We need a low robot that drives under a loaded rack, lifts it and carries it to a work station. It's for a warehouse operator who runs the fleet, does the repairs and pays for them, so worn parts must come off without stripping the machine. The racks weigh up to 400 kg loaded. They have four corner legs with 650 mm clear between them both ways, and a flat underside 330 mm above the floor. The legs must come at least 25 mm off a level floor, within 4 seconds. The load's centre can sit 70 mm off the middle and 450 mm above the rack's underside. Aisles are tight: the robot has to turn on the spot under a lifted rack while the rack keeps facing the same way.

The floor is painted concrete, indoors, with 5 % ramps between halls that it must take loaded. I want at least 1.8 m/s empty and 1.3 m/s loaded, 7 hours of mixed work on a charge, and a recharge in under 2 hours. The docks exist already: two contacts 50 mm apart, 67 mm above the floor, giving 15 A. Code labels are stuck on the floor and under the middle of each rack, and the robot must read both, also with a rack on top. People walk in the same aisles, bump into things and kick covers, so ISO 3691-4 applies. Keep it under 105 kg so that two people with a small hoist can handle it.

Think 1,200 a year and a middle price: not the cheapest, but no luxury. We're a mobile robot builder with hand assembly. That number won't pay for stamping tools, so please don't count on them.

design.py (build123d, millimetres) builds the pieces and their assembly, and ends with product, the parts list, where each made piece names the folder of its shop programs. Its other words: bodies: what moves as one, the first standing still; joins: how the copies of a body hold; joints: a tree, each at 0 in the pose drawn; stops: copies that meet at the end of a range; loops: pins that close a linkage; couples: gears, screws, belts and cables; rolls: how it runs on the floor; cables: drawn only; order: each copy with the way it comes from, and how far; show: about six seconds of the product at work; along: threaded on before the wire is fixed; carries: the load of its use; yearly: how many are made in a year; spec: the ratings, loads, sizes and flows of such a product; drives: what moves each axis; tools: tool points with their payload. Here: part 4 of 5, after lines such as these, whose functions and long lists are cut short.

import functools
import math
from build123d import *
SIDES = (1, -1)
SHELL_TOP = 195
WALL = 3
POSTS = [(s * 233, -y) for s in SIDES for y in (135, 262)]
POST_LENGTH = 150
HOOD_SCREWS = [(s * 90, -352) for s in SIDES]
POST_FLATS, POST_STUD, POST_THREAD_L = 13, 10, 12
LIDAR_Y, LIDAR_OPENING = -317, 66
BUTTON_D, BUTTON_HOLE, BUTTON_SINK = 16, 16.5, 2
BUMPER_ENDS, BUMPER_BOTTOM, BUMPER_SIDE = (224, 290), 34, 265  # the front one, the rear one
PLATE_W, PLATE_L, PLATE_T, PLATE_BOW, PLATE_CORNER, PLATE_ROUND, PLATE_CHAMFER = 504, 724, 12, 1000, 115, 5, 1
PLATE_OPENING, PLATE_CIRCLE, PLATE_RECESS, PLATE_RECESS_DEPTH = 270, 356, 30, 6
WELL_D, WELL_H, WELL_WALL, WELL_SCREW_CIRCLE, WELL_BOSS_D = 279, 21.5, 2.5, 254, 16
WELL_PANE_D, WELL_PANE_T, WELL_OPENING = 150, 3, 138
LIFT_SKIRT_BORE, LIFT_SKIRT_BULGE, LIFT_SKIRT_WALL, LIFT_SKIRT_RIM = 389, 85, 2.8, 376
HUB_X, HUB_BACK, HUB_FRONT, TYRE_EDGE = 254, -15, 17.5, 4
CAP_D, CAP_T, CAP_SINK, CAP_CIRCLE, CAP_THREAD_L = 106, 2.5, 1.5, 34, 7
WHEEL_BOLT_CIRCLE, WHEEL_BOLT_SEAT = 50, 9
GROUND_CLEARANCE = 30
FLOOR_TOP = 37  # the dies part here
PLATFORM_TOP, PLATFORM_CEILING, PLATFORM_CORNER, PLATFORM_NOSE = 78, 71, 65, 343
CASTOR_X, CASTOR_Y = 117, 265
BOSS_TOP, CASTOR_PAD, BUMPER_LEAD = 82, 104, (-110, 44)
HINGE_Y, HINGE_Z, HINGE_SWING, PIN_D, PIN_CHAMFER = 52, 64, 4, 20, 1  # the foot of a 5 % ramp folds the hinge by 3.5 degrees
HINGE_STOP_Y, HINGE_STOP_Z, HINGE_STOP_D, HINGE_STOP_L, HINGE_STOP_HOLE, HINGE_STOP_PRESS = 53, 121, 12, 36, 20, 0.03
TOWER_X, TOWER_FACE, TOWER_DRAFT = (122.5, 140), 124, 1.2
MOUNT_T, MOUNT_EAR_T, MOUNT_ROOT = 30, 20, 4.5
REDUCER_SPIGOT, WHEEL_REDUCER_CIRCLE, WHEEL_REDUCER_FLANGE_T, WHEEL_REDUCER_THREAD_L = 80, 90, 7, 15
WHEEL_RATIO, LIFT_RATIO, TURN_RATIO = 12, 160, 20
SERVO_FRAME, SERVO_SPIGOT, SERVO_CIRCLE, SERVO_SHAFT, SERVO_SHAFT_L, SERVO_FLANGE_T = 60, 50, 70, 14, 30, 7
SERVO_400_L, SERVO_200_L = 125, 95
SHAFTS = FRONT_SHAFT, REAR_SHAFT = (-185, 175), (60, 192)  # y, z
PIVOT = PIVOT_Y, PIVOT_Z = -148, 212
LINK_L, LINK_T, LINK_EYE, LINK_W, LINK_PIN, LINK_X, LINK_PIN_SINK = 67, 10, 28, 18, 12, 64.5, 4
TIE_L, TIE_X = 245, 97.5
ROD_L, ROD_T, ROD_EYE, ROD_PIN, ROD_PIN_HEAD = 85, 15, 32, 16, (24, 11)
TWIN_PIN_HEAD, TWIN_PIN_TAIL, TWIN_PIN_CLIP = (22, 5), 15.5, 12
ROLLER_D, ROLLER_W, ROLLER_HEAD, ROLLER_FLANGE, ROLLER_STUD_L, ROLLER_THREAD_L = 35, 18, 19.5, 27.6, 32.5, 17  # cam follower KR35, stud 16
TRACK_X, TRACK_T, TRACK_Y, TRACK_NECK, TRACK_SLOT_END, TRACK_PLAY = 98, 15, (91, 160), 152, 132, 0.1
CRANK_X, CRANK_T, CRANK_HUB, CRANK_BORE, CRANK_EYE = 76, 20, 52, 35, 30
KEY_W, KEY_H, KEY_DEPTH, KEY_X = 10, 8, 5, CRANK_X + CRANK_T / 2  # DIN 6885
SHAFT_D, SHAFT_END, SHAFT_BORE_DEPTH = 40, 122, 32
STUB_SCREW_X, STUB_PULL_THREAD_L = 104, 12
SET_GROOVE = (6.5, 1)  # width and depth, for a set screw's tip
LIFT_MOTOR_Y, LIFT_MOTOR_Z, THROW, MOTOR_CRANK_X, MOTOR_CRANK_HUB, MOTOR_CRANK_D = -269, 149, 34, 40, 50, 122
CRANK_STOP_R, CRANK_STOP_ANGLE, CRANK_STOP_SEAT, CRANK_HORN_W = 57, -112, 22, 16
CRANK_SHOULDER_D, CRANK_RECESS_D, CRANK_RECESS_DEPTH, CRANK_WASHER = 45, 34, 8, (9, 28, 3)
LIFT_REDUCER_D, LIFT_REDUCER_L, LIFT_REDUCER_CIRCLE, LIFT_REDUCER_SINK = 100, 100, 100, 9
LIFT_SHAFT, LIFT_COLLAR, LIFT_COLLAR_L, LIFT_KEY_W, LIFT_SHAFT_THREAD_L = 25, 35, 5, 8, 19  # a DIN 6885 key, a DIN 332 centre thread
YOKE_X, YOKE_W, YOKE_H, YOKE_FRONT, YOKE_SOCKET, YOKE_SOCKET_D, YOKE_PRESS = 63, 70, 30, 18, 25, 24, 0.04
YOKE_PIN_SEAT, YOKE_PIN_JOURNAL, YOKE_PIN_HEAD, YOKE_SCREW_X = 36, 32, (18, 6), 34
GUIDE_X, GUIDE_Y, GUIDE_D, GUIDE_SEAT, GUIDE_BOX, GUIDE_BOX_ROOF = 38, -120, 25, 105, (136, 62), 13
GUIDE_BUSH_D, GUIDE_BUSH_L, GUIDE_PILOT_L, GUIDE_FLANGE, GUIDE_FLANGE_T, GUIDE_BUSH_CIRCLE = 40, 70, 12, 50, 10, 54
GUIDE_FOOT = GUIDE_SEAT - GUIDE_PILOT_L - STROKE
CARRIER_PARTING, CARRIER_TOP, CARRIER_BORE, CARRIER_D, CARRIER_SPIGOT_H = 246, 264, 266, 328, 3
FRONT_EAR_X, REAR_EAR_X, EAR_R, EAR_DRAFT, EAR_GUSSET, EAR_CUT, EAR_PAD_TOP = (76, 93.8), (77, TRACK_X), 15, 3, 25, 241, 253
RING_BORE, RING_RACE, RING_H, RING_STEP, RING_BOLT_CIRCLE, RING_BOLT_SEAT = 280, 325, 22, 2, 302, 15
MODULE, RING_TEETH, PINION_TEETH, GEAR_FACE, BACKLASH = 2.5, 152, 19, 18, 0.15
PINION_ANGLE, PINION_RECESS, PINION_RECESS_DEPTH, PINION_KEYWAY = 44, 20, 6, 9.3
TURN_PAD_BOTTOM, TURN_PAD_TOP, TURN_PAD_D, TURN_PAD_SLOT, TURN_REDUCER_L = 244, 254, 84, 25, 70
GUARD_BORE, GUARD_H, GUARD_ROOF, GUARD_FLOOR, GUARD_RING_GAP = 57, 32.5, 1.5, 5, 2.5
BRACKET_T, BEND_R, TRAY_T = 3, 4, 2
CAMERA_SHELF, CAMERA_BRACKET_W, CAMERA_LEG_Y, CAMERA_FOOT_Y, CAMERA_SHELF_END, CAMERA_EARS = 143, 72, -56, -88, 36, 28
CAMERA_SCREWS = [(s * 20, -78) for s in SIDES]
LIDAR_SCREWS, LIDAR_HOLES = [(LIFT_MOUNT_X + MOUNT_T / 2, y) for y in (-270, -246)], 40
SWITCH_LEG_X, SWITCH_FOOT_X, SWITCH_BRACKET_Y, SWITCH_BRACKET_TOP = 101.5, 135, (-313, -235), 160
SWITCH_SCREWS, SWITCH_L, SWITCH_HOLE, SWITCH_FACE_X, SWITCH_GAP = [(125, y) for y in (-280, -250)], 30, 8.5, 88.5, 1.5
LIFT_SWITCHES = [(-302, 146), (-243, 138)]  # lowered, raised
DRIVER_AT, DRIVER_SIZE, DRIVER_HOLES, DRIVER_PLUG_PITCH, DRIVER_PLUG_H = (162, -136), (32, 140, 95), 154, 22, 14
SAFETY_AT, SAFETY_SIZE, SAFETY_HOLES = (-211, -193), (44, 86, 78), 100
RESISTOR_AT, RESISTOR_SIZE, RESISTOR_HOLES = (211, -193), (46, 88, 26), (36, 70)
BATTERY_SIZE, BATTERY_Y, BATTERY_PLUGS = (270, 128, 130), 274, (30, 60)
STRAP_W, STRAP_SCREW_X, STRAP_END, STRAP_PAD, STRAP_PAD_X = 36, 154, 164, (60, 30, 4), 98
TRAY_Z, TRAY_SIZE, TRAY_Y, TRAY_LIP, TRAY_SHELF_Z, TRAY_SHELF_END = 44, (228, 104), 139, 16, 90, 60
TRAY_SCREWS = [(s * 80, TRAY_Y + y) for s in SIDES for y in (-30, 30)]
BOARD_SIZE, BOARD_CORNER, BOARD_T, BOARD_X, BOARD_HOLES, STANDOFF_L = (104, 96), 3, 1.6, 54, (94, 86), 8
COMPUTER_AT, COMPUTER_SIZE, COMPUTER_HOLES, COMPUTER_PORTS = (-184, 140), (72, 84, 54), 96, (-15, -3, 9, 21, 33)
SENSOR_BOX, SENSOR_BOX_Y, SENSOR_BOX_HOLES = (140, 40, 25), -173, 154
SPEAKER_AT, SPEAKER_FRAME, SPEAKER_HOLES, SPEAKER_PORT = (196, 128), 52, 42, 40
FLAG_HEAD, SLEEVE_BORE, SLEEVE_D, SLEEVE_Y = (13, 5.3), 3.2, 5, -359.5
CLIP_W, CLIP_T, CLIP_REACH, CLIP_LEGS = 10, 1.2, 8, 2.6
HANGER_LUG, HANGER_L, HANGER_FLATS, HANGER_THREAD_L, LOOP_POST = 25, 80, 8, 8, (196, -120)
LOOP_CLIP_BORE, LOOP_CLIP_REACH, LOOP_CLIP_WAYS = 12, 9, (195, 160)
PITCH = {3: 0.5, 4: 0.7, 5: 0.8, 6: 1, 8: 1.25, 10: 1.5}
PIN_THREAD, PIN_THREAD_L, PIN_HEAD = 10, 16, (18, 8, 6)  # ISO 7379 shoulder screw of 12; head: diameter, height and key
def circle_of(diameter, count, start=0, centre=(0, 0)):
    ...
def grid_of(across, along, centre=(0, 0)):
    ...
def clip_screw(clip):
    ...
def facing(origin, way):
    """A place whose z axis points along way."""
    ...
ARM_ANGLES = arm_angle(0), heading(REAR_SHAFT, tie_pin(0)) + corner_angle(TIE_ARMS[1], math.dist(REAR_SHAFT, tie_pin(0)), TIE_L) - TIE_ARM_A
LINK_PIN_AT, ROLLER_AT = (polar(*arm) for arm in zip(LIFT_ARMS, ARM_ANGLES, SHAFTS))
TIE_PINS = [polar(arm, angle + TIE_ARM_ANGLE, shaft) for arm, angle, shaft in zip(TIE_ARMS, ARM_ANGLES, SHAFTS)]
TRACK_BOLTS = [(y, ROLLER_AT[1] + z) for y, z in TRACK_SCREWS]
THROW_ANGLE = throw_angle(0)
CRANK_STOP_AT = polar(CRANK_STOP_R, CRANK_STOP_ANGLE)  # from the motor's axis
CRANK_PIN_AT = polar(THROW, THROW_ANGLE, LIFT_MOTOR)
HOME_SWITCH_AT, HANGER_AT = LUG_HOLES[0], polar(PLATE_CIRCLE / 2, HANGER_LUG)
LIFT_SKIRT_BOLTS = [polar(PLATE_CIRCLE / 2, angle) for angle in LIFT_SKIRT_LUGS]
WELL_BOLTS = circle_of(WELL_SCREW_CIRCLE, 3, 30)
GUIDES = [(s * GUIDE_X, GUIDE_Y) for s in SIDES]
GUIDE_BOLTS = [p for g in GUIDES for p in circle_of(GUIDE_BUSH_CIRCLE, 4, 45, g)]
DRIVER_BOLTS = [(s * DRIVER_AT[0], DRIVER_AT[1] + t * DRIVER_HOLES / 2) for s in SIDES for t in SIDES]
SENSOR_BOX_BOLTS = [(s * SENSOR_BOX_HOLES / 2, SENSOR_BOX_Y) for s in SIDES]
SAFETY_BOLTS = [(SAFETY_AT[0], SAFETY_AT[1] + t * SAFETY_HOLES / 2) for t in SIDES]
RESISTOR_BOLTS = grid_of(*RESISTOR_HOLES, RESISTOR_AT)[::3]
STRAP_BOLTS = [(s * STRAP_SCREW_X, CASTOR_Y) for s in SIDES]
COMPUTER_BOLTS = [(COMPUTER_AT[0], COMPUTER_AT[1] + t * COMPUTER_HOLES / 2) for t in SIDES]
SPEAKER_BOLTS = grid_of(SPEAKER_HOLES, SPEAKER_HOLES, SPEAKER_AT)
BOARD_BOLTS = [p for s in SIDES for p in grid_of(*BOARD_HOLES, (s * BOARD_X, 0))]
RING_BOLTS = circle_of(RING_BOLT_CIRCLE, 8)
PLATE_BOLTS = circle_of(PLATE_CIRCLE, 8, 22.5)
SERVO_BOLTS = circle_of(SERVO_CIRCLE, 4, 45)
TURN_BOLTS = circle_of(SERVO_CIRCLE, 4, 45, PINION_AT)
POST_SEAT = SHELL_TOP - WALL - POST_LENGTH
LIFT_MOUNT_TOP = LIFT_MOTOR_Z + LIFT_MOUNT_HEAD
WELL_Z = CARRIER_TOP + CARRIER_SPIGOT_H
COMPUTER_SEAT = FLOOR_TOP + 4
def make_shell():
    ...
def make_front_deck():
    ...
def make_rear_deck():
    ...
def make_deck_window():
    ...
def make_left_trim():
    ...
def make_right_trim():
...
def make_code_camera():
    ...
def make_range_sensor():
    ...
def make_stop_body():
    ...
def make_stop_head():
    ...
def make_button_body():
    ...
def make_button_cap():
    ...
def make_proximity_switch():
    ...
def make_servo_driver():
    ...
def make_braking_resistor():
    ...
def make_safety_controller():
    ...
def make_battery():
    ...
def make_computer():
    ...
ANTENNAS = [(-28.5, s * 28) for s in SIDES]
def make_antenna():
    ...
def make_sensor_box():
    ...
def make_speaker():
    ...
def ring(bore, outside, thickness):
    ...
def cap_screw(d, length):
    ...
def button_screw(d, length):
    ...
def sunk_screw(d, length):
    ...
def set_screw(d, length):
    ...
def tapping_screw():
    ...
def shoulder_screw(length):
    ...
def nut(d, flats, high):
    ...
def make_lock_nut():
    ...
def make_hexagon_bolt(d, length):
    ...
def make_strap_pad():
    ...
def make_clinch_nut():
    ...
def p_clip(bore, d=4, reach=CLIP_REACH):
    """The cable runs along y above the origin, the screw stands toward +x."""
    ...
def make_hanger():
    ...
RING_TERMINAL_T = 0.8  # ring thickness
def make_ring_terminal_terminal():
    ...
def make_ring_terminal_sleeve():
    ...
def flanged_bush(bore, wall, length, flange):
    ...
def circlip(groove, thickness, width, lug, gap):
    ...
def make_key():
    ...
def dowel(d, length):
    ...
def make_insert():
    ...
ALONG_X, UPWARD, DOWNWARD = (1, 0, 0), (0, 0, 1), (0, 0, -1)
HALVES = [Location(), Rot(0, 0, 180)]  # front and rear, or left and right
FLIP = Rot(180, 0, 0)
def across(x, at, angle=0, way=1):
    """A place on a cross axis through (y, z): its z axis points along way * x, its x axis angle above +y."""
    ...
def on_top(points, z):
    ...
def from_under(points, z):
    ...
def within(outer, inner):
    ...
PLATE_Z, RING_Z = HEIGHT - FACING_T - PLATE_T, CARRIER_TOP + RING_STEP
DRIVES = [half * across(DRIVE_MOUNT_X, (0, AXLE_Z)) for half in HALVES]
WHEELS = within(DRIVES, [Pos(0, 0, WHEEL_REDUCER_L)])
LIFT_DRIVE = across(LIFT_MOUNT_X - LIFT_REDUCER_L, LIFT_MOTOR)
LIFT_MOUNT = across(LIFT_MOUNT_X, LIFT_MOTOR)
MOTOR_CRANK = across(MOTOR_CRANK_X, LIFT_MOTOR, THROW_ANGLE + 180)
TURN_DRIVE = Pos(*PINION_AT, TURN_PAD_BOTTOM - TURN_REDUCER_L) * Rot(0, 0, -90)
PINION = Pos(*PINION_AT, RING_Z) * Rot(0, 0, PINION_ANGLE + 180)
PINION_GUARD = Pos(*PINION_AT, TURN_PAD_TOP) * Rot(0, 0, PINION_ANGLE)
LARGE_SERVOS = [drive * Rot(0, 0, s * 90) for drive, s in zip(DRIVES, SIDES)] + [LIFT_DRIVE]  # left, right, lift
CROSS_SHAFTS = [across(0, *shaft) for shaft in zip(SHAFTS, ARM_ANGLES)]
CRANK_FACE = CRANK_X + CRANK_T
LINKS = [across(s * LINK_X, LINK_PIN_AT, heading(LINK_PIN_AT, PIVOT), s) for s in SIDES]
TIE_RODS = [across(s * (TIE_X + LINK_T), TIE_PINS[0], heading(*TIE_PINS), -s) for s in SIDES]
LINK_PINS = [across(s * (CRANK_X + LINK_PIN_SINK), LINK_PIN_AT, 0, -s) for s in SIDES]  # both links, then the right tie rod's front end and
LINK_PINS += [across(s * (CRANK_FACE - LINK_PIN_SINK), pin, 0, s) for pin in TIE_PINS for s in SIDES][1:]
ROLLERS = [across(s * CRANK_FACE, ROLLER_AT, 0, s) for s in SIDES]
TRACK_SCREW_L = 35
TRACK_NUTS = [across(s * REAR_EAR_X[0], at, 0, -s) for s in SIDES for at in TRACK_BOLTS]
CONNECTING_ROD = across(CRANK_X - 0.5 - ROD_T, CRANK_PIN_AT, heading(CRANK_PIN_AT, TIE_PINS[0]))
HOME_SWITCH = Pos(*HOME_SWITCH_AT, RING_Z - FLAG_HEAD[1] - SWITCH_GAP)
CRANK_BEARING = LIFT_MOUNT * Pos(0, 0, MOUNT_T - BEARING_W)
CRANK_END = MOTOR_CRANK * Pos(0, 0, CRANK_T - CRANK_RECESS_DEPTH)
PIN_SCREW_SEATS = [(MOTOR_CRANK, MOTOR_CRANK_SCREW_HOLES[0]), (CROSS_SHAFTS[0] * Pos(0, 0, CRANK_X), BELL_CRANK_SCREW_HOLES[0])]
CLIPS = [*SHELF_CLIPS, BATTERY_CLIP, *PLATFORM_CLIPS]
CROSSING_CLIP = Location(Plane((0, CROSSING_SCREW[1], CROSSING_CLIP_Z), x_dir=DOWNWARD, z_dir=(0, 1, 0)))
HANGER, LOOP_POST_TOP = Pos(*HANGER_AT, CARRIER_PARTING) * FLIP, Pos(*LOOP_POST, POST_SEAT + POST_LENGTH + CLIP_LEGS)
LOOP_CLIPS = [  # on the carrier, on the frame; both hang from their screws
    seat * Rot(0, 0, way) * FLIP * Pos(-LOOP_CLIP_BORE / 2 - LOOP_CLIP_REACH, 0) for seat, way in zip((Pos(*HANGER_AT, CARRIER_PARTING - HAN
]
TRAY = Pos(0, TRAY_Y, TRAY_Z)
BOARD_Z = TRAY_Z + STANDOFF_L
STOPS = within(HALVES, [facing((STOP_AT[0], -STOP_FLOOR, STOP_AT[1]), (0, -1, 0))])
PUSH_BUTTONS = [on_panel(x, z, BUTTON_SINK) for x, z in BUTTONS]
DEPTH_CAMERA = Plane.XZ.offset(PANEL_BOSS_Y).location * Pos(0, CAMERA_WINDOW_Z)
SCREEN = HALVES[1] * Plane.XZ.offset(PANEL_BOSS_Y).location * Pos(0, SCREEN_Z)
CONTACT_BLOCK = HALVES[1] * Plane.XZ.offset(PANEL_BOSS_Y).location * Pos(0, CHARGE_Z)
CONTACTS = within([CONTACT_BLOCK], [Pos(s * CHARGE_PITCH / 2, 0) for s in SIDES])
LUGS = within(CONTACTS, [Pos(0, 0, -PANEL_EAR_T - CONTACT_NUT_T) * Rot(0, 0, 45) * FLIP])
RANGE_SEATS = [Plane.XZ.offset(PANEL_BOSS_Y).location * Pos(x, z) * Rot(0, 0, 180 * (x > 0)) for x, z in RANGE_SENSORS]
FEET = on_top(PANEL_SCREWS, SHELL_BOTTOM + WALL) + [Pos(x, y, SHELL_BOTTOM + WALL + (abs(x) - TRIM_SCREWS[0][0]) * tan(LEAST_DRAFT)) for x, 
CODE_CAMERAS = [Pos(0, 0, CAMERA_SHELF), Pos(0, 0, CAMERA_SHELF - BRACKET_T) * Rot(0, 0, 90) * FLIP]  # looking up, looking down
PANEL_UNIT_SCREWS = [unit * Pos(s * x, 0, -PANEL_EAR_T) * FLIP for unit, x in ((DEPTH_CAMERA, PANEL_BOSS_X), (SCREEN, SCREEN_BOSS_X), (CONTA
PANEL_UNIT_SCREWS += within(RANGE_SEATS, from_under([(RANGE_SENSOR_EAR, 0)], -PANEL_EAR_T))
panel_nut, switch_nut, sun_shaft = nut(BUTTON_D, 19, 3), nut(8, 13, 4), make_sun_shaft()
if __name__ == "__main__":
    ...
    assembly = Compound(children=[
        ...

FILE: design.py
        *[place * make_wheel_reducer_housing() for place in DRIVES],  # Wheel reducer housing
        *[place * make_wheel_reducer_output() for place in DRIVES],  # Wheel reducer output
        *[place * sun_shaft for place in LARGE_SERVOS[:2]],  # Wheel sun shaft
        *[place * cap_screw(5, 20) for place in within(DRIVES, on_top(circle_of(WHEEL_REDUCER_CIRCLE, 6, 30), MOUNT_T + WHEEL_REDUCER_FLANGE_T))],  # Wheel reducer screw
        *[place * servo_stator(SERVO_400_L) for place in LARGE_SERVOS],  # Servo stator
        *[place * servo_rotor(SERVO_400_L) for place in LARGE_SERVOS],  # Servo rotor
        *[place * Pos(0, 0, SERVO_BRAKE_L + SERVO_ENCODER_L - SERVO_400_L) * servo_brake() for place in LARGE_SERVOS],  # Servo brake
        *[place * Pos(0, 0, SERVO_ENCODER_L - SERVO_400_L) * servo_encoder() for place in LARGE_SERVOS],  # Servo encoder
        *[place * cap_screw(5, 16) for place in within(LARGE_SERVOS + [TURN_DRIVE], from_under(SERVO_BOLTS, -SERVO_FLANGE_T))],  # Servo screw
        *[place * make_wheel_hub() for place in WHEELS],  # Wheel hub
        *[place * make_tyre() for place in WHEELS],  # Tyre
        *[place * cap_screw(6, 20) for place in within(WHEELS, on_top(circle_of(WHEEL_BOLT_CIRCLE, 6), WHEEL_BOLT_SEAT))],  # Wheel screw
        *[place * Pos(0, 0, HUB_FRONT - CAP_SINK) * make_wheel_cap() for place in WHEELS],  # Wheel cap
        *[place * sunk_screw(3, 8) for place in within(WHEELS, on_top(circle_of(CAP_CIRCLE, 3, 90), HUB_FRONT - CAP_SINK + CAP_T))],  # Cap screw
        *[place * make_cross_shaft() for place in CROSS_SHAFTS],  # Cross shaft
        *[across(s * TOWER_FACE, shaft, 0, -s) * flanged_bush(PIN_D, 1.5, 16.5, 30) for shaft in SHAFTS for s in SIDES],  # Shaft bush
        *[across(s * SHAFT_END, shaft, 0, s) * make_stub_pin() for shaft in SHAFTS for s in SIDES],  # Stub pin
        *[place * facing((0, PIN_D / 2 - SET_GROOVE[1] + 8, s * STUB_SCREW_X), (0, 1, 0)) * set_screw(6, 8) for place in CROSS_SHAFTS for s in SIDES],  # Stub screw
        *[place * Pos(CRANK_BORE / 2 - KEY_DEPTH, 0, s * KEY_X) * make_key() for place in CROSS_SHAFTS for s in SIDES],  # Key
        CROSS_SHAFTS[0] * Pos(0, 0, CRANK_X) * make_left_bell_crank(),  # Left bell crank-1
        CROSS_SHAFTS[0] * Pos(0, 0, -CRANK_FACE) * make_right_bell_crank(),  # Right bell crank-1
        CROSS_SHAFTS[1] * Pos(0, 0, CRANK_X) * make_left_rear_crank(),  # Left rear crank-1
        CROSS_SHAFTS[1] * Pos(0, 0, -CRANK_FACE) * make_right_rear_crank(),  # Right rear crank-1
        *[across(s * CRANK_FACE, *shaft, s) * circlip(SHAFT_GROOVE[0], 1.5, 3.9, 5.6, 4.6) for shaft in zip(SHAFTS, ARM_ANGLES) for s in SIDES],  # Shaft circlip
        *[place * make_roller_stud() for place in ROLLERS],  # Roller stud
        *[place * make_roller() for place in ROLLERS],  # Roller
        *[place * Pos(0, 0, -CRANK_T) * FLIP * nut(ROD_PIN, 24, 8) for place in ROLLERS],  # Roller nut
        *[place * make_link() for place in LINKS],  # Link
        *[place * flanged_bush(LINK_PIN, 1, 9, 20) for place in within(LINKS, on_top([(0, 0), (LINK_L, 0)], LINK_T))],  # Link bush
        *[place * make_tie_rod() for place in TIE_RODS],  # Tie rod
        *[place * flanged_bush(LINK_PIN, 1, 9, 20) for place in within(TIE_RODS, on_top([(0, 0), (TIE_L, 0)], LINK_T))],  # Tie rod bush
        *[place * shoulder_screw(16) for place in LINK_PINS],  # Link pin
        CONNECTING_ROD * make_connecting_rod(),  # Connecting rod-1
        *[CONNECTING_ROD * Pos(x, 0) * ring(ROD_PIN, ROD_PIN + 2, ROD_T) for x in (0, ROD_L)],  # Rod bush
        across(MOTOR_CRANK_X + CRANK_T, CRANK_PIN_AT) * make_rod_pin(),  # Rod pin-1
        across(CRANK_X, TIE_PINS[0], 0, -1) * make_twin_pin(),  # Twin pin-1
        across(CRANK_FACE + TWIN_PIN_CLIP, TIE_PINS[0]) * circlip(TAIL_GROOVE[0], 1, 2.1, 3.6, 2.4),  # Tail circlip-1
        *[crank * facing(mouth, -Vector(way)) * set_screw(6, 8) for crank, (mouth, way, *_) in PIN_SCREW_SEATS],  # Pin screw
        LIFT_MOUNT * make_lift_mount(),  # Lift mount-1
        LIFT_MOUNT * Pos(*CRANK_STOP_AT, MOUNT_T - CRANK_STOP_SEAT) * dowel(HINGE_STOP_D, HINGE_STOP_L),  # Crank stop-1
        LIFT_DRIVE * make_lift_reducer_housing(),  # Lift reducer housing-1
        LIFT_DRIVE * Rot(0, 0, THROW_ANGLE + 180) * make_lift_reducer_output(),  # Lift reducer output-1
        LIFT_DRIVE * sun_shaft,  # Lift sun shaft-1
        *[LIFT_MOUNT * place * cap_screw(6, 30) for place in on_top(circle_of(LIFT_REDUCER_CIRCLE, 4, 45), MOUNT_T - LIFT_REDUCER_SINK)],  # Lift reducer screw
        CRANK_BEARING * make_bearing_inner_ring(),  # Bearing inner ring-1
        CRANK_BEARING * make_bearing_outer_ring(),  # Bearing outer ring-1
        MOTOR_CRANK * make_motor_crank(),  # Motor crank-1
        CRANK_END * ring(*CRANK_WASHER),  # Crank washer-1
        CRANK_END * Pos(0, 0, CRANK_WASHER[2]) * button_screw(8, 20),  # Crank screw-1
        *[place * make_linear_bush() for place in on_top(GUIDES, GUIDE_SEAT)],  # Linear bush
        *[place * cap_screw(6, 25) for place in on_top(GUIDE_BOLTS, GUIDE_SEAT + GUIDE_FLANGE_T)],  # Linear bush screw
        Pos(0, PIVOT_Y, PIVOT_Z) * make_yoke(),  # Yoke-1
        *[place * make_guide_rod() for place in on_top(GUIDES, GUIDE_FOOT)],  # Guide rod
        *[across(s * YOKE_X, PIVOT, 0, s) * make_yoke_pin() for s in SIDES],  # Yoke pin
        *[facing((s * YOKE_SCREW_X, PIVOT_Y - LINK_PIN / 2 + SET_GROOVE[1] - 8, PIVOT_Z), (0, -1, 0)) * set_screw(6, 8) for s in SIDES],  # Yoke screw
        Location() * make_carrier(),  # Carrier-1
        *[across(s * FRONT_EAR_X[1], PIVOT, 0, s) * flanged_bush(LINK_PIN, 1, 17, 20) for s in SIDES],  # Pivot bush
        *[across(x, (0, ROLLER_AT[1])) * make_roller_track() for x in (TRACK_X, -TRACK_X - TRACK_T)],  # Roller track
        *[across(s * (TRACK_X + TRACK_T - TRACK_SCREW_L), at, 0, s) * shoulder_screw(TRACK_SCREW_L) for s in SIDES for at in TRACK_BOLTS],  # Track screw
        *[place * ring(10.5, 20, 2) for place in TRACK_NUTS],  # Track washer
        *[place * Pos(0, 0, 2) * make_lock_nut() for place in TRACK_NUTS],  # Track nut
        HANGER * make_hanger(),  # Hanger-1
        *[place * p_clip(LOOP_CLIP_BORE, 5, LOOP_CLIP_REACH) for place in LOOP_CLIPS],  # Loop clip
        HANGER * Pos(0, 0, HANGER_L + CLIP_LEGS) * button_screw(5, 10),  # Loop screw-1
        LOOP_POST_TOP * nut(5, 8, 4.7),  # Loop nut-1

        Location() * make_lift_skirt(),  # Lift skirt-1
        *[place * button_screw(4, 10) for place in on_top(LIFT_SKIRT_BOLTS, TURN_PAD_TOP + LIFT_SKIRT_WALL)],  # Skirt screw
        Pos(0, 0, WELL_Z) * make_well(),  # Well-1
        Pos(0, 0, WELL_Z + WELL_WALL - WELL_PANE_T) * make_well_pane(),  # Well pane-1
        *[place * button_screw(4, 10) for place in on_top(WELL_BOLTS, WELL_Z + WELL_WALL)],  # Well screw
        Pos(0, 0, CARRIER_TOP) * make_slewing_inner_ring(),  # Slewing inner ring-1
        Pos(0, 0, RING_Z) * make_slewing_outer_ring(),  # Slewing outer ring-1
        Pos(*PLATE_BOLTS[2], RING_Z) * FLIP * make_hexagon_bolt(8, 10),  # Home flag-1
        *[place * cap_screw(6, 30) for place in on_top(RING_BOLTS, CARRIER_TOP + RING_BOLT_SEAT)],  # Ring screw
        TURN_DRIVE * make_turn_reducer_housing(),  # Turn reducer housing-1
        PINION * Pos(0, 0, -TURN_SHOULDER - TURN_REDUCER_L) * make_turn_reducer_output(),  # Turn reducer output-1
        TURN_DRIVE * sun_shaft,  # Turn sun shaft-1
        Pos(*TURN_BOLTS[2], TURN_PAD_TOP) * cap_screw(5, 20),  # Turn reducer screw-1
        PINION_GUARD * make_pinion_guard(),  # Pinion guard-1
        *[PINION_GUARD * place * cap_screw(5, 25) for place in on_top(GUARD_BOLTS, GUARD_FLOOR)],  # Guard screw
        TURN_DRIVE * servo_stator(SERVO_200_L),  # Turn stator-1
        TURN_DRIVE * servo_rotor(SERVO_200_L),  # Turn rotor-1
        TURN_DRIVE * Pos(0, 0, SERVO_BRAKE_L + SERVO_ENCODER_L - SERVO_200_L) * servo_brake(plug=True),  # Turn brake-1
        TURN_DRIVE * Pos(0, 0, SERVO_ENCODER_L - SERVO_200_L) * servo_encoder(plug=True),  # Turn encoder-1
        PINION * make_pinion(),  # Pinion-1
        PINION * Pos(0, 0, GEAR_FACE - PINION_RECESS_DEPTH) * ring(5.5, 18, 2),  # Pinion washer-1
        PINION * Pos(0, 0, GEAR_FACE - PINION_RECESS_DEPTH + 2) * button_screw(5, 12),  # Pinion screw-1
        Pos(0, 0, PLATE_Z) * make_plate(),  # Plate-1
        Pos(0, 0, PLATE_Z + PLATE_T) * make_plate_facing(),  # Plate facing-1
        *[place * button_screw(8, 16) for place in on_top(PLATE_BOLTS, PLATE_Z + PLATE_T - PLATE_RECESS_DEPTH)],  # Plate screw
        Location() * make_switch_bracket(),  # Switch bracket-1
        *[place * make_proximity_switch() for place in [across(SWITCH_FACE_X, at, 0, -1) for at in LIFT_SWITCHES] + [HOME_SWITCH]],  # Proximity switch
        *[place * switch_nut for place in [across(SWITCH_LEG_X + s * BRACKET_T / 2, at, 0, s) for at in LIFT_SWITCHES for s in SIDES] + from_under([HOME_SWITCH_AT], CARRIER_PARTING) + on_top([HOME_SWITCH_AT], TURN_PAD_TOP)],  # Switch nut
        Location() * make_camera_bracket(),  # Camera bracket-1
        *[place * make_code_camera() for place in CODE_CAMERAS],  # Code camera
        *[place * cap_screw(3, 6) for place in within(CODE_CAMERAS, on_top([(s * CAMERA_EARS, 0) for s in SIDES], 3))],  # Camera screw
        Location() * make_lidar_bracket(),  # Lidar bracket-1
        Pos(0, LIDAR_Y, LIFT_MOUNT_TOP + BRACKET_T) * make_lidar(),  # Lidar-1
        *[place * sunk_screw(3, 8) for place in from_under(LIDAR_BOLTS, LIFT_MOUNT_TOP)],  # Lidar screw
        *[place * cap_screw(5, 10) for place in on_top(LIDAR_SCREWS, LIFT_MOUNT_TOP + BRACKET_T)],  # Lidar bracket screw
        *[Pos(s * DRIVER_AT[0], DRIVER_AT[1], PLATFORM_TOP) * half * make_servo_driver() for s, half in zip(SIDES, HALVES)],  # Servo driver
        Pos(0, SENSOR_BOX_Y, PLATFORM_TOP) * make_sensor_box(),  # Sensor box-1
        Pos(*SAFETY_AT, FLOOR_TOP) * make_safety_controller(),  # Safety controller-1
        Pos(*RESISTOR_AT, FLOOR_TOP) * make_braking_resistor(),  # Braking resistor-1
        *[place * button_screw(4, 10) for place in on_top(SAFETY_BOLTS + RESISTOR_BOLTS, FLOOR_TOP + 3)],  # Bay screw
        *[place * cap_screw(5, 10) for place in on_top(CAMERA_SCREWS + SWITCH_SCREWS + DRIVER_BOLTS + STRAP_BOLTS + SENSOR_BOX_BOLTS, PLATFORM_TOP + BRACKET_T)],  # Platform screw
        Pos(0, BATTERY_Y, BOSS_TOP) * make_battery(),  # Battery-1
        Pos(0, CASTOR_Y) * make_battery_strap(),  # Battery strap-1
        *[Pos(s * STRAP_PAD_X, CASTOR_Y, BOSS_TOP + BATTERY_SIZE[2]) * make_strap_pad() for s in SIDES],  # Strap pad
        TRAY * make_tray(),  # Tray-1
        *[TRAY * place * make_clinch_nut() for place in from_under(SHELF_NUTS, TRAY_SHELF - TRAY_T / 2)],  # Clinch nut
        *[Pos(seat) * Rot(0, 0, way) * p_clip(bore) for seat, bore, way in CLIPS if bore == 7],  # Lead clip
        *[Pos(seat) * Rot(0, 0, way) * p_clip(bore) for seat, bore, way in CLIPS if bore == 12],  # Trunk clip
        *[place * p_clip(10) for place in [Pos(seat) * Rot(0, 0, way) for seat, bore, way in CLIPS if bore == 10] + [CROSSING_CLIP]],  # Bundle clip
        *[place * Pos(0, 0, CLIP_LEGS) * button_screw(4, 8) for place in [Pos(*clip_screw(clip), clip[0][2]) for clip in CLIPS] + [facing(CROSSING_SCREW, (0, 1, 0))]],  # Clip screw
        *[place * button_screw(4, 10) for place in on_top(TRAY_SCREWS, TRAY_Z + TRAY_T) + on_top(COMPUTER_BOLTS, COMPUTER_SEAT + 3)],  # Tray screw
        *[TRAY * place * ring(3, STANDOFF_HOLE, STANDOFF_L) for place in on_top(BOARD_BOLTS, 0)],  # Standoff
        Pos(BOARD_X, TRAY_Y, BOARD_Z) * make_power_board(),  # Power board-1
        Pos(-BOARD_X, TRAY_Y, BOARD_Z) * make_control_board(),  # Control board-1
        *[TRAY * place * cap_screw(3, 6) for place in on_top(BOARD_BOLTS, STANDOFF_L + BOARD_T)],  # Board screw
        Pos(*COMPUTER_AT, COMPUTER_SEAT) * make_computer(),  # Computer-1
        *[Pos(*COMPUTER_AT, COMPUTER_SEAT) * place * make_antenna() for place in on_top(ANTENNAS, COMPUTER_SIZE[2])],  # Antenna
        Pos(*SPEAKER_AT, FLOOR_TOP) * make_speaker(),  # Speaker-1
        *[place * cap_screw(3, 8) for place in on_top(SPEAKER_BOLTS, FLOOR_TOP + 2)],  # Speaker screw
        HALVES[0] * make_front_panel(),  # Front panel-1
        HALVES[1] * make_rear_panel(),  # Rear panel-1
        *[half * make_led_tape() for half in HALVES],  # Lamp
        *[half * make_light_strip() for half in HALVES],  # Light strip
        *[place * make_stop_body() for place in STOPS],  # Stop button body
        *[place * make_stop_head() for place in STOPS],  # Stop button head
        *[place * make_button_body() for place in PUSH_BUTTONS],  # Push button body
        *[place * make_button_cap() for place in PUSH_BUTTONS],  # Push button cap
        *[place * Pos(0, 0, -WALL) * FLIP * panel_nut for place in STOPS + PUSH_BUTTONS],  # Panel nut
        DEPTH_CAMERA * make_depth_camera(),  # Depth camera-1
        *[place * make_range_sensor() for place in RANGE_SEATS],  # Range sensor
        SCREEN * make_touch_screen(),  # Touch screen-1
        CONTACT_BLOCK * make_contact_block(),  # Contact block-1
        *[place * Pos(0, 0, BLOCK_NOSE - CONTACT_SINK) * make_charge_contact() for place in CONTACTS],  # Charge contact
        *[place * Pos(0, 0, z) * nut(6, 10, CONTACT_NUT_T) for z in (-CONTACT_NUT_T, RING_TERMINAL_T) for place in LUGS],  # Contact nut
        *[place * make_ring_terminal_terminal() for place in LUGS],  # Ring terminal
        *[place * make_ring_terminal_sleeve() for place in LUGS],  # Terminal sleeve
        *[place * tapping_screw() for place in PANEL_UNIT_SCREWS],  # Boss screw
        *[half * make_left_trim() for half in HALVES],  # Left trim
        *[half * make_right_trim() for half in HALVES],  # Right trim
        *[place * button_screw(4, 10) for place in within(HALVES, FEET)],  # Foot screw
        HALVES[0] * make_bumper(BUMPER_ENDS[0]),  # Front bumper-1
        HALVES[1] * make_bumper(BUMPER_ENDS[1]),  # Rear bumper-1
        *[half * facing((BUMPER_LEAD[0], SLEEVE_Y, BUMPER_LEAD[1]), (0, -1, 0)) * ring(SLEEVE_BORE, SLEEVE_D, 6) for half in HALVES],  # Lead sleeve
        *[half * make_shell() for half in HALVES],  # Shell
        HALVES[0] * make_front_deck(),  # Front deck-1
        HALVES[1] * make_rear_deck(),  # Rear deck-1
        HALVES[0] * make_deck_window(),  # Deck window-1
        *[place * make_insert() for place in within(HALVES, from_under(POSTS + HOOD_SCREWS, SHELL_TOP))],  # Insert
        *[place * make_post() for place in within(HALVES, on_top(POSTS, POST_SEAT)) + on_top([LOOP_POST], POST_SEAT)],  # Post
        *[place * button_screw(5, 10) for place in within(HALVES, from_under(HOOD_SCREWS, SHELL_TOP - WALL))],  # Hood screw
        *[place * sunk_screw(5, 20) for place in within(HALVES, from_under(POSTS, GROUND_CLEARANCE)) + from_under([LOOP_POST], GROUND_CLEARANCE)],  # Post screw
    ])  # fmt: skip


# ---------------------------------------------------------------- The product


def made(name, material, finish, *threads):
    return {name: {"folder": name.lower().replace(" ", "_"), "material": material, "finish": finish, **({"threads": list(threads)} if threads else {})}}


def unit(sold_as, material, finish, grams, *threads, **more):
    return {"bought": sold_as, "material": material, "finish": finish, "grams": grams, **({"threads": list(threads)} if threads else {}), **more}


def thread(d, start, end, male=False, pitch=None):
    return {"male": male, "d": d, "pitch": pitch or PITCH[d], "from": list(start), "to": list(end)}


def tapped(d, points, z0, z1, pitch=None):
    return [thread(d, (*p, z0), (*p, z1), pitch=pitch) for p in points]


def stud(d, z0, z1, pitch=None):
    return thread(d, (0, 0, z0), (0, 0, z1), True, pitch)


def copies(name, *numbers):
    return [f"{name}-{n}" for n in numbers]


def lot(name, size, *which):
    """The copies of a piece that come in lots of size: the first lot, or those named."""
    return [f"{name}-{k * size + n + 1}" for k in which or (0,) for n in range(size)]


def hinge(name, on, at, axis=ALONG_X, **more):
    return {"name": name, "type": "hinge", "on": on, "moves": name, "at": list(at), "axis": list(axis), **more}


def loop(first, second, x, at):
    return {"between": [first, second], "at": [x, *at], "axis": list(ALONG_X)}


def put(what, way=None, travel=40):
    return {"put": [what] if isinstance(what, str) else what, **({"from": list(way), "travel": travel} if way else {})}


def group(name, *steps):
    return {"group": name, "steps": list(steps)}


def sideways(s):
    return s, 0, 0


CASTING, COVER, BAR, STEEL, SHAFTING, SHEET = "aluminium A356", "PC-ABS", "aluminium 6061-T6", "structural steel S355", "hardened shaft steel", "steel DC01"
BLACK, CHARCOAL, ORANGE, ZINC = "#1c1c1c plastic", "#303030 plastic", "#ff7412 plastic", "zinc steel"
BUSHING = "mild steel strip with sintered bronze and PTFE lining"
LARGE_SERVO = "servo motor 48 V 400 W, 1.27 N m at 3000 rpm, peak 3.8 N m, 60 mm flange, with 24 V spring brake of 2 N m, absolute encoder with a safety-rated sine and cosine output (PL d), and moulded-on leads"
SMALL_SERVO = "servo motor 48 V 200 W, 0.64 N m at 3000 rpm, peak 1.9 N m, 60 mm flange, with 24 V spring brake of 2 N m and absolute encoder"
WHEEL_REDUCER = f"planetary wheel reducer {WHEEL_RATIO}:1, 45 N m, sealed taper roller output bearings for 3 kN"
LIFT_REDUCER = f"planetary reducer {LIFT_RATIO}:1, size 100, 210 N m, peak 330 N m, keyed shaft 25 with M8 end thread"
TURN_REDUCER = f"planetary reducer {TURN_RATIO}:1, size 60, 40 N m, keyed shaft 14"
SLEWING_RING = f"crossed roller slewing bearing {RING_BORE} bore, sealed, {RING_TEETH} external teeth of module {MODULE}"
CRANK_BEARING_TYPE = "ball bearing 6208-2RS, 40 x 80 x 18"
CAM_FOLLOWER = "stud cam follower KR35-PP, 35 x 18, needle bearing, sealed, stud 16 with M16 x 1.5, 9 kN"
CASTOR = "low twin-wheel swivel castor 50 mm, polyurethane, ball bearings, 250 kg"
STOP_BUTTON = "emergency stop button 16 mm, two break contacts, 24 V 3 A"
RING_TERMINAL = "crimp ring terminal M6, blue, 1.5-2.5 mm2"
PUSH_BUTTON = "push button 16 mm, lit, 24 V 2 A"
SERVO_SEAT = tapped(5, SERVO_BOLTS, 0, 12)
SIDE_NAMES = ("left", "right")
CASTOR_NAMES = [f"{end} {side} castor" for end in ("front", "rear") for side in SIDE_NAMES]
LINK_NAMES, ROLLER_NAMES = [f"front {side} link" for side in SIDE_NAMES], [f"{side} roller" for side in SIDE_NAMES]
FRAMES = ("front frame", "rear frame")
LINK_MIDDLE, TIE_MIDDLE, TRACK_MIDDLE, ROD_MIDDLE = LINK_X + LINK_T / 2, TIE_X + LINK_T / 2, TRACK_X + TRACK_T / 2, CRANK_X - 0.5 - ROD_T / 2


def jig_threads(holes):
    return [thread(d, mouth, Vector(mouth) + Vector(way) * depth) for mouth, way, kind, d, depth in holes if kind in ("tapped", "blind")]


def crank_threads(rear, left):
    upper, lower = crank_holes(rear, left)[:2][:: 1 if left else -1]
    return tapped(PIN_THREAD, upper, CRANK_T - LINK_PIN_SINK, 0) + tapped(PIN_THREAD, lower, LINK_PIN_SINK, CRANK_T)


def bush(kind, sizes, grams):
    return unit(f"{kind} composite bush {sizes}", BUSHING, "tin-plated steel", grams)


def pivot_pin(length, grams):
    return unit(f"shoulder screw {LINK_PIN} x {length}, M{PIN_THREAD}, ISO 7379, 12.9", "alloy steel 42CrMo4", "blackened steel", grams, stud(PIN_THREAD, -3, -PIN_THREAD_L))


PIECES = {
    **made("Front frame", CASTING, "#222222 paint", *jig_threads(frame_holes(False))),
    **made("Rear frame", CASTING, "#222222 paint", *jig_threads(frame_holes(True))),
    **made("Carrier", CASTING, "#222222 paint", *jig_threads(carrier_holes())),
    **made("Plate", BAR, "#646464 paint"),
    **made("Shell", COVER, ORANGE),
    **made("Front deck", COVER, CHARCOAL),
    **made("Rear deck", COVER, CHARCOAL),
    **made("Deck window", "PC", BLACK),
    **made("Left trim", COVER, CHARCOAL),
    **made("Right trim", COVER, CHARCOAL),
    **made("Front panel", COVER, CHARCOAL),
    **made("Rear panel", COVER, CHARCOAL),
    **made("Light strip", "PC", "#484848 plastic"),
    **made("Well", COVER, CHARCOAL),
    **made("Well pane", "acrylic", "clear"),
    **made("Lift skirt", COVER, BLACK),
    **made("Wheel hub", BAR, "#303030 paint"),
    **made("Tyre", "TPU", CHARCOAL),
    **made("Wheel cap", "aluminium 5052-H32", "#686868 paint"),
    **made("Drive mount", BAR, "aluminium"),
    **made("Lift mount", BAR, "aluminium"),
    **made("Hinge pin", SHAFTING, "bright steel"),
    **made("Stub pin", SHAFTING, "bright steel"),
    **made("Guide rod", SHAFTING, "bright steel"),
    **made("Cross shaft", "steel C45", "blackened steel", *jig_threads(SHAFT_SCREW_HOLES)),
    **made("Left bell crank", STEEL, ZINC, *crank_threads(False, True), *jig_threads(BELL_CRANK_SCREW_HOLES)),
    **made("Right bell crank", STEEL, ZINC, *crank_threads(False, False)),
    **made("Left rear crank", STEEL, ZINC, *crank_threads(True, True)),
    **made("Right rear crank", STEEL, ZINC, *crank_threads(True, False)),
    **made("Roller track", "case-hardening steel 16MnCr5", "blackened steel"),
    **made("Motor crank", "alloy steel 42CrMo4", ZINC, *jig_threads(MOTOR_CRANK_SCREW_HOLES)),
    **made("Rod pin", "alloy steel 42CrMo4", "bright steel"),
    **made("Twin pin", "alloy steel 42CrMo4", "bright steel"),
    **made("Yoke pin", "alloy steel 42CrMo4", "bright steel"),
    **made("Link", STEEL, ZINC),
    **made("Tie rod", STEEL, ZINC),
    **made("Connecting rod", STEEL, ZINC),
    **made("Yoke", STEEL, ZINC, *jig_threads(YOKE_HOLES)),
    **made("Pinion", "alloy steel 42CrMo4", "blackened steel"),
    **made("Pinion guard", BAR, "#222222 paint"),
    **made("Camera bracket", SHEET, ZINC),
    **made("Lidar bracket", SHEET, ZINC),
    **made("Switch bracket", SHEET, ZINC),
    **made("Battery strap", SHEET, ZINC),
    **made("Tray", "aluminium 5052-H32", "aluminium"),
    **made("Post", "free-cutting steel 11SMnPb30", ZINC, stud(5, POST_LENGTH + POST_STUD, POST_LENGTH + 1.5), *tapped(5, [(0, 0)], 0, POST_THREAD_L)),
    **made("Contact block", "acetal (POM)", BLACK),
    **made("Charge contact", "brass C360", "nickel"),
    **made("Power board", "FR4", "green"),
    **made("Control board", "FR4", "green"),
    "Servo stator": unit(LARGE_SERVO, "aluminium", "#202020 paint", 1000),
    "Servo rotor": unit(LARGE_SERVO, "steel", "bright steel", 330),
    "Servo brake": unit(LARGE_SERVO, "steel", "#202020 paint", 450),
    "Servo encoder": unit(LARGE_SERVO, "PA6-GF30", BLACK, 120),
    "Turn stator": unit(SMALL_SERVO, "aluminium", "#202020 paint", 620),
    "Turn rotor": unit(SMALL_SERVO, "steel", "bright steel", 210),
    "Turn brake": unit(SMALL_SERVO, "steel", "#202020 paint", 450),
    "Turn encoder": unit(SMALL_SERVO, "PA6-GF30", BLACK, 120),
    "Wheel reducer housing": unit(WHEEL_REDUCER, "steel", "blackened steel", 1450, *SERVO_SEAT),
    "Wheel reducer output": unit(WHEEL_REDUCER, "steel", "bright steel", 720, *tapped(6, circle_of(WHEEL_BOLT_CIRCLE, 6), WHEEL_REDUCER_L, WHEEL_REDUCER_L - 14)),
    "Wheel sun shaft": unit(WHEEL_REDUCER, "steel", "bright steel", 75),
    "Lift reducer housing": unit(LIFT_REDUCER, "steel", "blackened steel", 3200, *SERVO_SEAT, *tapped(6, circle_of(LIFT_REDUCER_CIRCLE, 4, 45), LIFT_REDUCER_L, LIFT_REDUCER_L - 10)),
    "Lift reducer output": unit(LIFT_REDUCER, "steel", "bright steel", 2150, *tapped(8, [(0, 0)], LIFT_REDUCER_L + LIFT_SHAFT_END, LIFT_REDUCER_L + LIFT_SHAFT_END - LIFT_SHAFT_THREAD_L)),
    "Lift sun shaft": unit(LIFT_REDUCER, "steel", "bright steel", 75),
    "Turn reducer housing": unit(TURN_REDUCER, "steel", "blackened steel", 800, *SERVO_SEAT, *tapped(5, SERVO_BOLTS, TURN_REDUCER_L, TURN_REDUCER_L - 10)),
    "Turn reducer output": unit(TURN_REDUCER, "steel", "bright steel", 350, *tapped(5, [(0, 0)], TURN_REDUCER_L + TURN_SHAFT_END, TURN_REDUCER_L + TURN_SHAFT_END - 13)),
    "Turn sun shaft": unit(TURN_REDUCER, "steel", "bright steel", 75),
    "Slewing inner ring": unit(SLEWING_RING, "alloy steel 42CrMo4", "blackened steel", 3650),
    "Slewing outer ring": unit(SLEWING_RING, "alloy steel 42CrMo4", "blackened steel", 5050, *tapped(8, PLATE_BOLTS, RING_H, 0)),
    "Castor plate": unit(CASTOR, "steel", ZINC, 320),
    "Castor fork": unit(CASTOR, "steel", ZINC, 340),
    "Castor wheels": unit(CASTOR, "polyurethane", CHARCOAL, 280),
    "Bearing inner ring": unit(CRANK_BEARING_TYPE, "bearing steel", "ground steel", 180),
    "Bearing outer ring": unit(CRANK_BEARING_TYPE, "bearing steel", "ground steel", 190),
    "Roller stud": unit(CAM_FOLLOWER, "bearing steel", "blackened steel", 95, stud(ROD_PIN, -ROLLER_STUD_L, ROLLER_THREAD_L - ROLLER_STUD_L, 1.5)),
    "Roller": unit(CAM_FOLLOWER, "bearing steel", "ground steel", 75),
    "Linear bush": unit("linear guide bush 25 x 40 x 82, square flange with pilot, a dry composite liner at each end, 15 kN", "steel", "bright steel", 560),
    "Hinge bush": bush("flanged", "20 x 23 x 11.5, flange 30", 12),
    "Shaft bush": bush("flanged", "20 x 23 x 16.5, flange 30", 16),
    "Link bush": bush("flanged", "12 x 14 x 9, flange 20", 4),
    "Tie rod bush": bush("flanged", "12 x 14 x 9, flange 20", 4),
    "Pivot bush": bush("flanged", "12 x 14 x 17, flange 20", 6),
    "Rod bush": bush("wrapped", "16 x 18 x 15", 6),
    "Link pin": pivot_pin(16, 37),
    "Track screw": pivot_pin(TRACK_SCREW_L, 54),
    "Hinge circlip": unit("shaft circlip DIN 471 20 x 1.2, groove 19 x 1.3", "spring steel", "blackened spring steel", 1.3, flexible=True),
    "Shaft circlip": unit("shaft circlip DIN 471 35 x 1.5, groove 33 x 1.6", "spring steel", "blackened spring steel", 4, flexible=True),
    "Tail circlip": unit("shaft circlip DIN 471 12 x 1, groove 11.5 x 1.1", "spring steel", "blackened spring steel", 0.5, flexible=True),
    "Key": unit("parallel key DIN6885 B 10 x 8 x 20, steel C45", "steel C45", "bright steel", 12.5),
    **{name: unit("hardened dowel pin 12 m6 x 36, steel, ISO 8734", "bearing steel", "ground steel", 32) for name in ("Stop pin", "Crank stop")},
    "Dowel": unit("hardened dowel pin 6 m6 x 20, steel, ISO 8734", "bearing steel", "ground steel", 4.4),
    "Crank washer": unit("large washer DIN440 M8, 28 x 3", "mild steel", ZINC, 13),
    "Pinion washer": unit("large washer DIN440 M5, 18 x 2", "mild steel", ZINC, 4),
    **{name: unit(f"nylon P-clip {bore} mm, 10 wide, M4, black", "PA6", BLACK, grams, flexible=True) for name, bore, grams in (("Lead clip", 7, 0.7), ("Bundle clip", 10, 0.9), ("Trunk clip", 12, 1))},
    "Loop clip": unit(f"nylon P-clip {LOOP_CLIP_BORE} mm, 10 wide, M5, black", "PA6", BLACK, 1, flexible=True),
    "Hanger": unit(f"hexagon spacer M5 x {HANGER_L}, male and female, 8 across flats", "steel", ZINC, 34, stud(5, -HANGER_THREAD_L, 0), *tapped(5, [(0, 0)], HANGER_L, HANGER_L - HANGER_THREAD_L - 2)),
    "Ring terminal": unit(RING_TERMINAL, "copper, tinned", "tin", 1.06),
    "Terminal sleeve": unit(RING_TERMINAL, "pvc", "blue plastic", 0.09),
    "Lead sleeve": unit("push-in cable sleeve for a 5 mm hole, 3.2 bore, 6 long", "silicone", "black rubber", 0.1),
    "Strap pad": unit("self-adhesive foam pad 60 x 30 x 6, drawn squeezed to 4", "foam", "black rubber", 1.6),
    "Panel nut": unit("panel nut M16 x 1, 19 across flats", "brass", "nickel", 3, *tapped(BUTTON_D, [(0, 0)], 0, 3, 1)),
    "Battery": unit("lithium iron phosphate battery 51.2 V 20 Ah, 60 A, with 50 A fuse, protection circuit, thermistor, shunt, contactor and wake input", "steel", "#26303c paint", 10500),
    "Servo driver": unit("two-axis servo driver 24 to 80 V, 2 x 12 A, 2 x 30 A peak, soft start, CAN, brake chopper, and a safety plug for quick stop, two-channel safe torque off (PL e) and the supply of its brake outputs", "aluminium", "#202020 paint", 650),
    "Braking resistor": unit("braking resistor 2.5 ohm 100 W, 2 kJ a stop, aluminium housing, with thermal switch", "aluminium", "aluminium", 220),

    "Safety controller": unit("safety controller 24 V 6 W, PL d, 12 inputs with test pulses, safety edge inputs, two encoder inputs with safe speed, direction and ramp monitoring, 14 safe outputs of 2 A with delay, contactor monitoring, reset input", "PC", "#e8c818 plastic", 260),
    "Computer": unit("fanless computer 24 V 15 W with radio and inertial sensor", "aluminium", "aluminium", 420, *tapped(6, ANTENNAS, COMPUTER_SIZE[2], COMPUTER_SIZE[2] - 8, 0.75)),
    "Sensor box": unit("CAN input and output box 24 V 2 W, 14 ports, passes the power, reset and release buttons through", "PA6-GF30", BLACK, 160),
    "Antenna": unit("rod antenna 2.4 and 5 GHz, screw base", "ABS", BLACK, 14, stud(6, 0, -6, 0.75)),
    "Speaker": unit("loudspeaker 50 mm, 8 ohm 3 W", "steel", "#202020 paint", 70),
    "Lidar": unit("safety laser scanner 24 V 4 W, 270 degrees, PL d, with two protective outputs and 8 field sets, chosen by two-channel inputs", "PC", "#101010 plastic", 230, *tapped(3, grid_of(LIDAR_HOLES, LIDAR_HOLES), 0, 7)),
    "Depth camera": unit("depth camera 5 V 3 W, USB", "aluminium", "#606060 paint", 90),
    "Code camera": unit("code reading camera 24 V 4 W with ring lamp", "aluminium", "#202020 paint", 120),
    "Range sensor": unit("infrared range sensor 11 mm, 24 V 0.3 W", "PC", "#080808 plastic", 6),
    "Touch screen": unit("touch screen 3.2 inch, 24 V 2 W", "glass", "#101418 plastic", 70),
    "Proximity switch": unit("inductive proximity switch M8 x 1, flush, 2 mm range, 24 V", "brass", "nickel", 15, stud(8, 0, 3 - SWITCH_L, 1)),
    "Stop button body": unit(STOP_BUTTON, "PA6", "#f0d010 plastic", 16, stud(BUTTON_D, 0, -11, 1)),
    "Stop button head": unit(STOP_BUTTON, "PA6", "#b8202c plastic", 8),
    "Push button body": unit(PUSH_BUTTON, "aluminium", "#101010 paint", 12, stud(BUTTON_D, 0, -13, 1)),
    "Push button cap": unit(PUSH_BUTTON, "stainless steel 304", "#6c6c6c paint", 2),
    "Lamp": unit("LED tape 24 V 3 W, self-adhesive", "silicone", "white plastic", 8, flexible=True),
    "Front bumper": unit("safety contact edge 24 V, two wires with 8k2 end resistor, self-adhesive, 700 long", "rubber EPDM", "black rubber", 200),
    "Rear bumper": unit("safety contact edge 24 V, two wires with 8k2 end resistor, self-adhesive, 570 long", "rubber EPDM", "black rubber", 165),
    "Plate facing": unit("self-adhesive rubber ring 428 x 276 x 2 with eight 32 mm holes, knife-cut to order", "rubber EPDM", "black rubber", 190),
    **{name: {"bought": size, "finish": "blackened steel"} for name, size in (("Plate screw", "ISO7380 M8x16"), ("Cap screw", "ISO10642 M3x8"))},
    **{
        name: {"bought": size}
        for size, names in {
            "ISO4762 M3x6": ["Board screw", "Camera screw"], "ISO4762 M3x8": ["Speaker screw"], "ISO7380 M4x8": ["Clip screw"], "ISO4762 M5x10": ["Lidar bracket screw", "Platform screw"],
            "ISO7380 M5x12": ["Pinion screw"], "ISO4762 M5x16": ["Servo screw"], "ISO4762 M5x25": ["Guard screw"],
            "ISO4762 M5x20": ["Wheel reducer screw", "Turn reducer screw"], "ISO4762 M6x20": ["Wheel screw"], "ISO4762 M6x25": ["Linear bush screw"],
            "ISO4762 M6x30": ["Lift reducer screw", "Ring screw"], "ISO4762 M8x16": ["Castor screw"], "ISO7380 M8x20": ["Crank screw"],
            "ISO4762 M8x35": ["Mount screw"], "ISO7380 M4x10": ["Tray screw", "Foot screw", "Bay screw", "Skirt screw", "Well screw"], "ISO7380 M5x10": ["Hood screw", "Loop screw"],
            "ISO10642 M3x8": ["Lidar screw"], "ISO10642 M5x20": ["Post screw"],
            "ISO4026 M6x8": ["Pin screw", "Stub screw", "Yoke screw"], "ISO4017 M8x10": ["Home flag"], "ISO7089 M10": ["Track washer"], "ISO7040 M10": ["Track nut"], "CLINCH M4": ["Clinch nut"],
            "ISO4032 M5": ["Loop nut"], "ISO4035 M16x1.5": ["Roller nut"], "ISO4035 M6": ["Contact nut"], "ISO4035 M8x1": ["Switch nut"], "TAPPING 2.9x9.5": ["Boss screw"], "INSERT M5x8": ["Insert"], "STANDOFF M3x8": ["Standoff"],
        }.items()
        for name in names
    },
}  # fmt: skip


def hood(k, deck_name):
    return [f"Shell-{k + 1}", deck_name, *lot("Insert", 6, k), *lot("Post", 4, k), *lot("Hood screw", 2, k), *lot("Post screw", 4, k)]


def one_each(number, *names):
    return [f"{name}-{number}" for name in names]


def cross_shaft(k):
    return [f"Cross shaft-{k + 1}", *[c for name in ("Stub pin", "Stub screw", "Key", "Shaft circlip") for c in lot(name, 2, k)]]


BODIES = {
    "front frame": [],
    "rear frame": [
        *one_each(1, "Rear frame", "Battery", "Battery strap", "Tray", "Power board", "Control board", "Computer", "Speaker", "Rear panel", "Touch screen", "Contact block", "Rear bumper"),
        *one_each(2, "Lamp", "Light strip", "Stop button body", "Stop button head", "Panel nut", "Left trim", "Right trim", "Lead sleeve"),
        *lot("Strap pad", 2), *lot("Clinch nut", 4), "Lead clip-1", "Trunk clip-1", *lot("Bundle clip", 3), *lot("Clip screw", 5), *lot("Ring terminal", 2), *lot("Terminal sleeve", 2),
        *lot("Hinge bush", 4), *lot("Stop pin", 2), *lot("Castor plate", 2, 1), *lot("Castor screw", 8, 1), *lot("Shaft bush", 2, 1),
        *lot("Platform screw", 2, 4), *lot("Tray screw", 6), *lot("Standoff", 8), *lot("Board screw", 8), *lot("Antenna", 2), *lot("Speaker screw", 4),
        *lot("Charge contact", 2), *lot("Contact nut", 4), *lot("Boss screw", 2, 1, 2), *lot("Foot screw", 8, 1), *hood(1, "Rear deck-1"),
    ],
    **{f"{name} swivel": copies("Castor fork", k + 1) for k, name in enumerate(CASTOR_NAMES)},
    **{name: copies("Castor wheels", k + 1) for k, name in enumerate(CASTOR_NAMES)},
    **{f"{side} wheel": [*one_each(k + 1, "Wheel reducer output", "Wheel hub", "Tyre", "Wheel cap"), *lot("Wheel screw", 6, k), *lot("Cap screw", 3, k)] for k, side in enumerate(SIDE_NAMES)},
    **{f"{side} rotor": one_each(k + 1, "Servo rotor", "Wheel sun shaft") for k, side in enumerate(SIDE_NAMES)},
    "lift rotor": ["Servo rotor-3", "Lift sun shaft-1"],
    "lift crank": one_each(1, "Lift reducer output", "Bearing inner ring", "Motor crank", "Crank washer", "Crank screw", "Rod pin", "Pin screw"),
    "connecting rod": ["Connecting rod-1", *lot("Rod bush", 2)],
    "front shaft": [*cross_shaft(0), *one_each(1, "Left bell crank", "Right bell crank", "Twin pin", "Tail circlip"), "Pin screw-2", *copies("Link pin", 1, 2, 3)],
    "rear shaft": [*cross_shaft(1), *one_each(1, "Left rear crank", "Right rear crank"), *copies("Link pin", 4, 5), *lot("Roller stud", 2), *lot("Roller nut", 2)],
    **{name: copies("Roller", k + 1) for k, name in enumerate(ROLLER_NAMES)},
    **{name: [f"Link-{k + 1}", *lot("Link bush", 2, k)] for k, name in enumerate(LINK_NAMES)},
    **{f"{side} tie rod": [f"Tie rod-{k + 1}", *lot("Tie rod bush", 2, k)] for k, side in enumerate(SIDE_NAMES)},
    "lift": ["Yoke-1", *[c for name in ("Guide rod", "Yoke pin", "Yoke screw") for c in lot(name, 2)]],
    "carrier": [
        *one_each(1, "Carrier", "Slewing inner ring", "Turn reducer housing", "Turn reducer screw", "Pinion guard", "Turn stator", "Turn brake", "Turn encoder"), "Proximity switch-3",
        *one_each(1, "Lift skirt", "Well", "Well pane", "Hanger", "Loop clip", "Loop screw"), *lot("Skirt screw", 4), *lot("Well screw", 3), *lot("Pivot bush", 2),
        *lot("Roller track", 2), *lot("Track screw", 4), *lot("Track washer", 4), *lot("Track nut", 4), *lot("Ring screw", 8), *lot("Guard screw", 3), *lot("Servo screw", 4, 3), *lot("Switch nut", 2, 2),
    ],
    "turntable": ["Slewing outer ring-1", "Home flag-1", "Plate-1", "Plate facing-1", *lot("Plate screw", 8)],
    "pinion": one_each(1, "Turn reducer output", "Pinion", "Pinion washer", "Pinion screw"),
    "turn rotor": one_each(1, "Turn rotor", "Turn sun shaft"),
}  # fmt: skip

JOINS = [
    # Wrapped bushes are sold 0.04 to 0.08 over their H7 seats, and keys sit tight in their shafts; all are drawn to their seats' size
    *[[c, "Rear frame-1", "press"] for c in lot("Hinge bush", 4) + lot("Shaft bush", 2, 1) + lot("Stop pin", 2)],
    *[[c, "Front frame-1", "press"] for c in lot("Shaft bush", 2) + lot("Dowel", 6)],
    ["Crank stop-1", "Lift mount-1", "press"],
    *[[c, "Yoke-1", "press"] for c in lot("Guide rod", 2)],
    *[[c, f"Cross shaft-{k + 1}", "press"] for k in range(2) for c in lot("Key", 2, k)],
    *[[c, f"Link-{k + 1}", "press"] for k in range(2) for c in lot("Link bush", 2, k)],
    *[[c, f"Tie rod-{k + 1}", "press"] for k in range(2) for c in lot("Tie rod bush", 2, k)],
    *[[c, "Connecting rod-1", "press"] for c in lot("Rod bush", 2)],
    *[[c, "Carrier-1", "press"] for c in lot("Pivot bush", 2)],
    ["Bearing inner ring-1", "Motor crank-1", "press"],  # its journal is k6; the outer ring slides in H7
    *[[c, "Tray-1", "press"] for c in lot("Standoff", 8) + lot("Clinch nut", 4)],  # self-clinching
    *[[f"Lead sleeve-{n}", f"{end} frame-1", "press"] for n, end in ((1, "Front"), (2, "Rear"))],  # soft and sold oversize
    *[[c, deck_name, "press"] for k, deck_name in enumerate(("Front deck-1", "Rear deck-1")) for c in lot("Insert", 6, k)],  # knurled and melted in
    *[[f"Tyre-{n}", f"Wheel hub-{n}", "overmould"] for n in (1, 2)],  # keyed by the rim's two grooves and its knurl
    ["Well pane-1", "Well-1", "glue"],
    *[[c, panel, "glue"] for n, panel in ((1, "Front panel-1"), (2, "Rear panel-1")) for c in one_each(n, "Lamp", "Light strip")],
    *[[c, "Battery strap-1", "glue"] for c in lot("Strap pad", 2)],
    ["Front bumper-1", "Front frame-1", "glue"],
    ["Rear bumper-1", "Rear frame-1", "glue"],
    ["Deck window-1", "Front deck-1", "glue"],
    ["Plate facing-1", "Plate-1", "glue"],
]

ON_THE_FLOOR = {"chassis": 0}  # a flat floor keeps the two frames in line
LIFT_BRAKED = {"lift": 0}  # its brake holds the lift while the robot drives
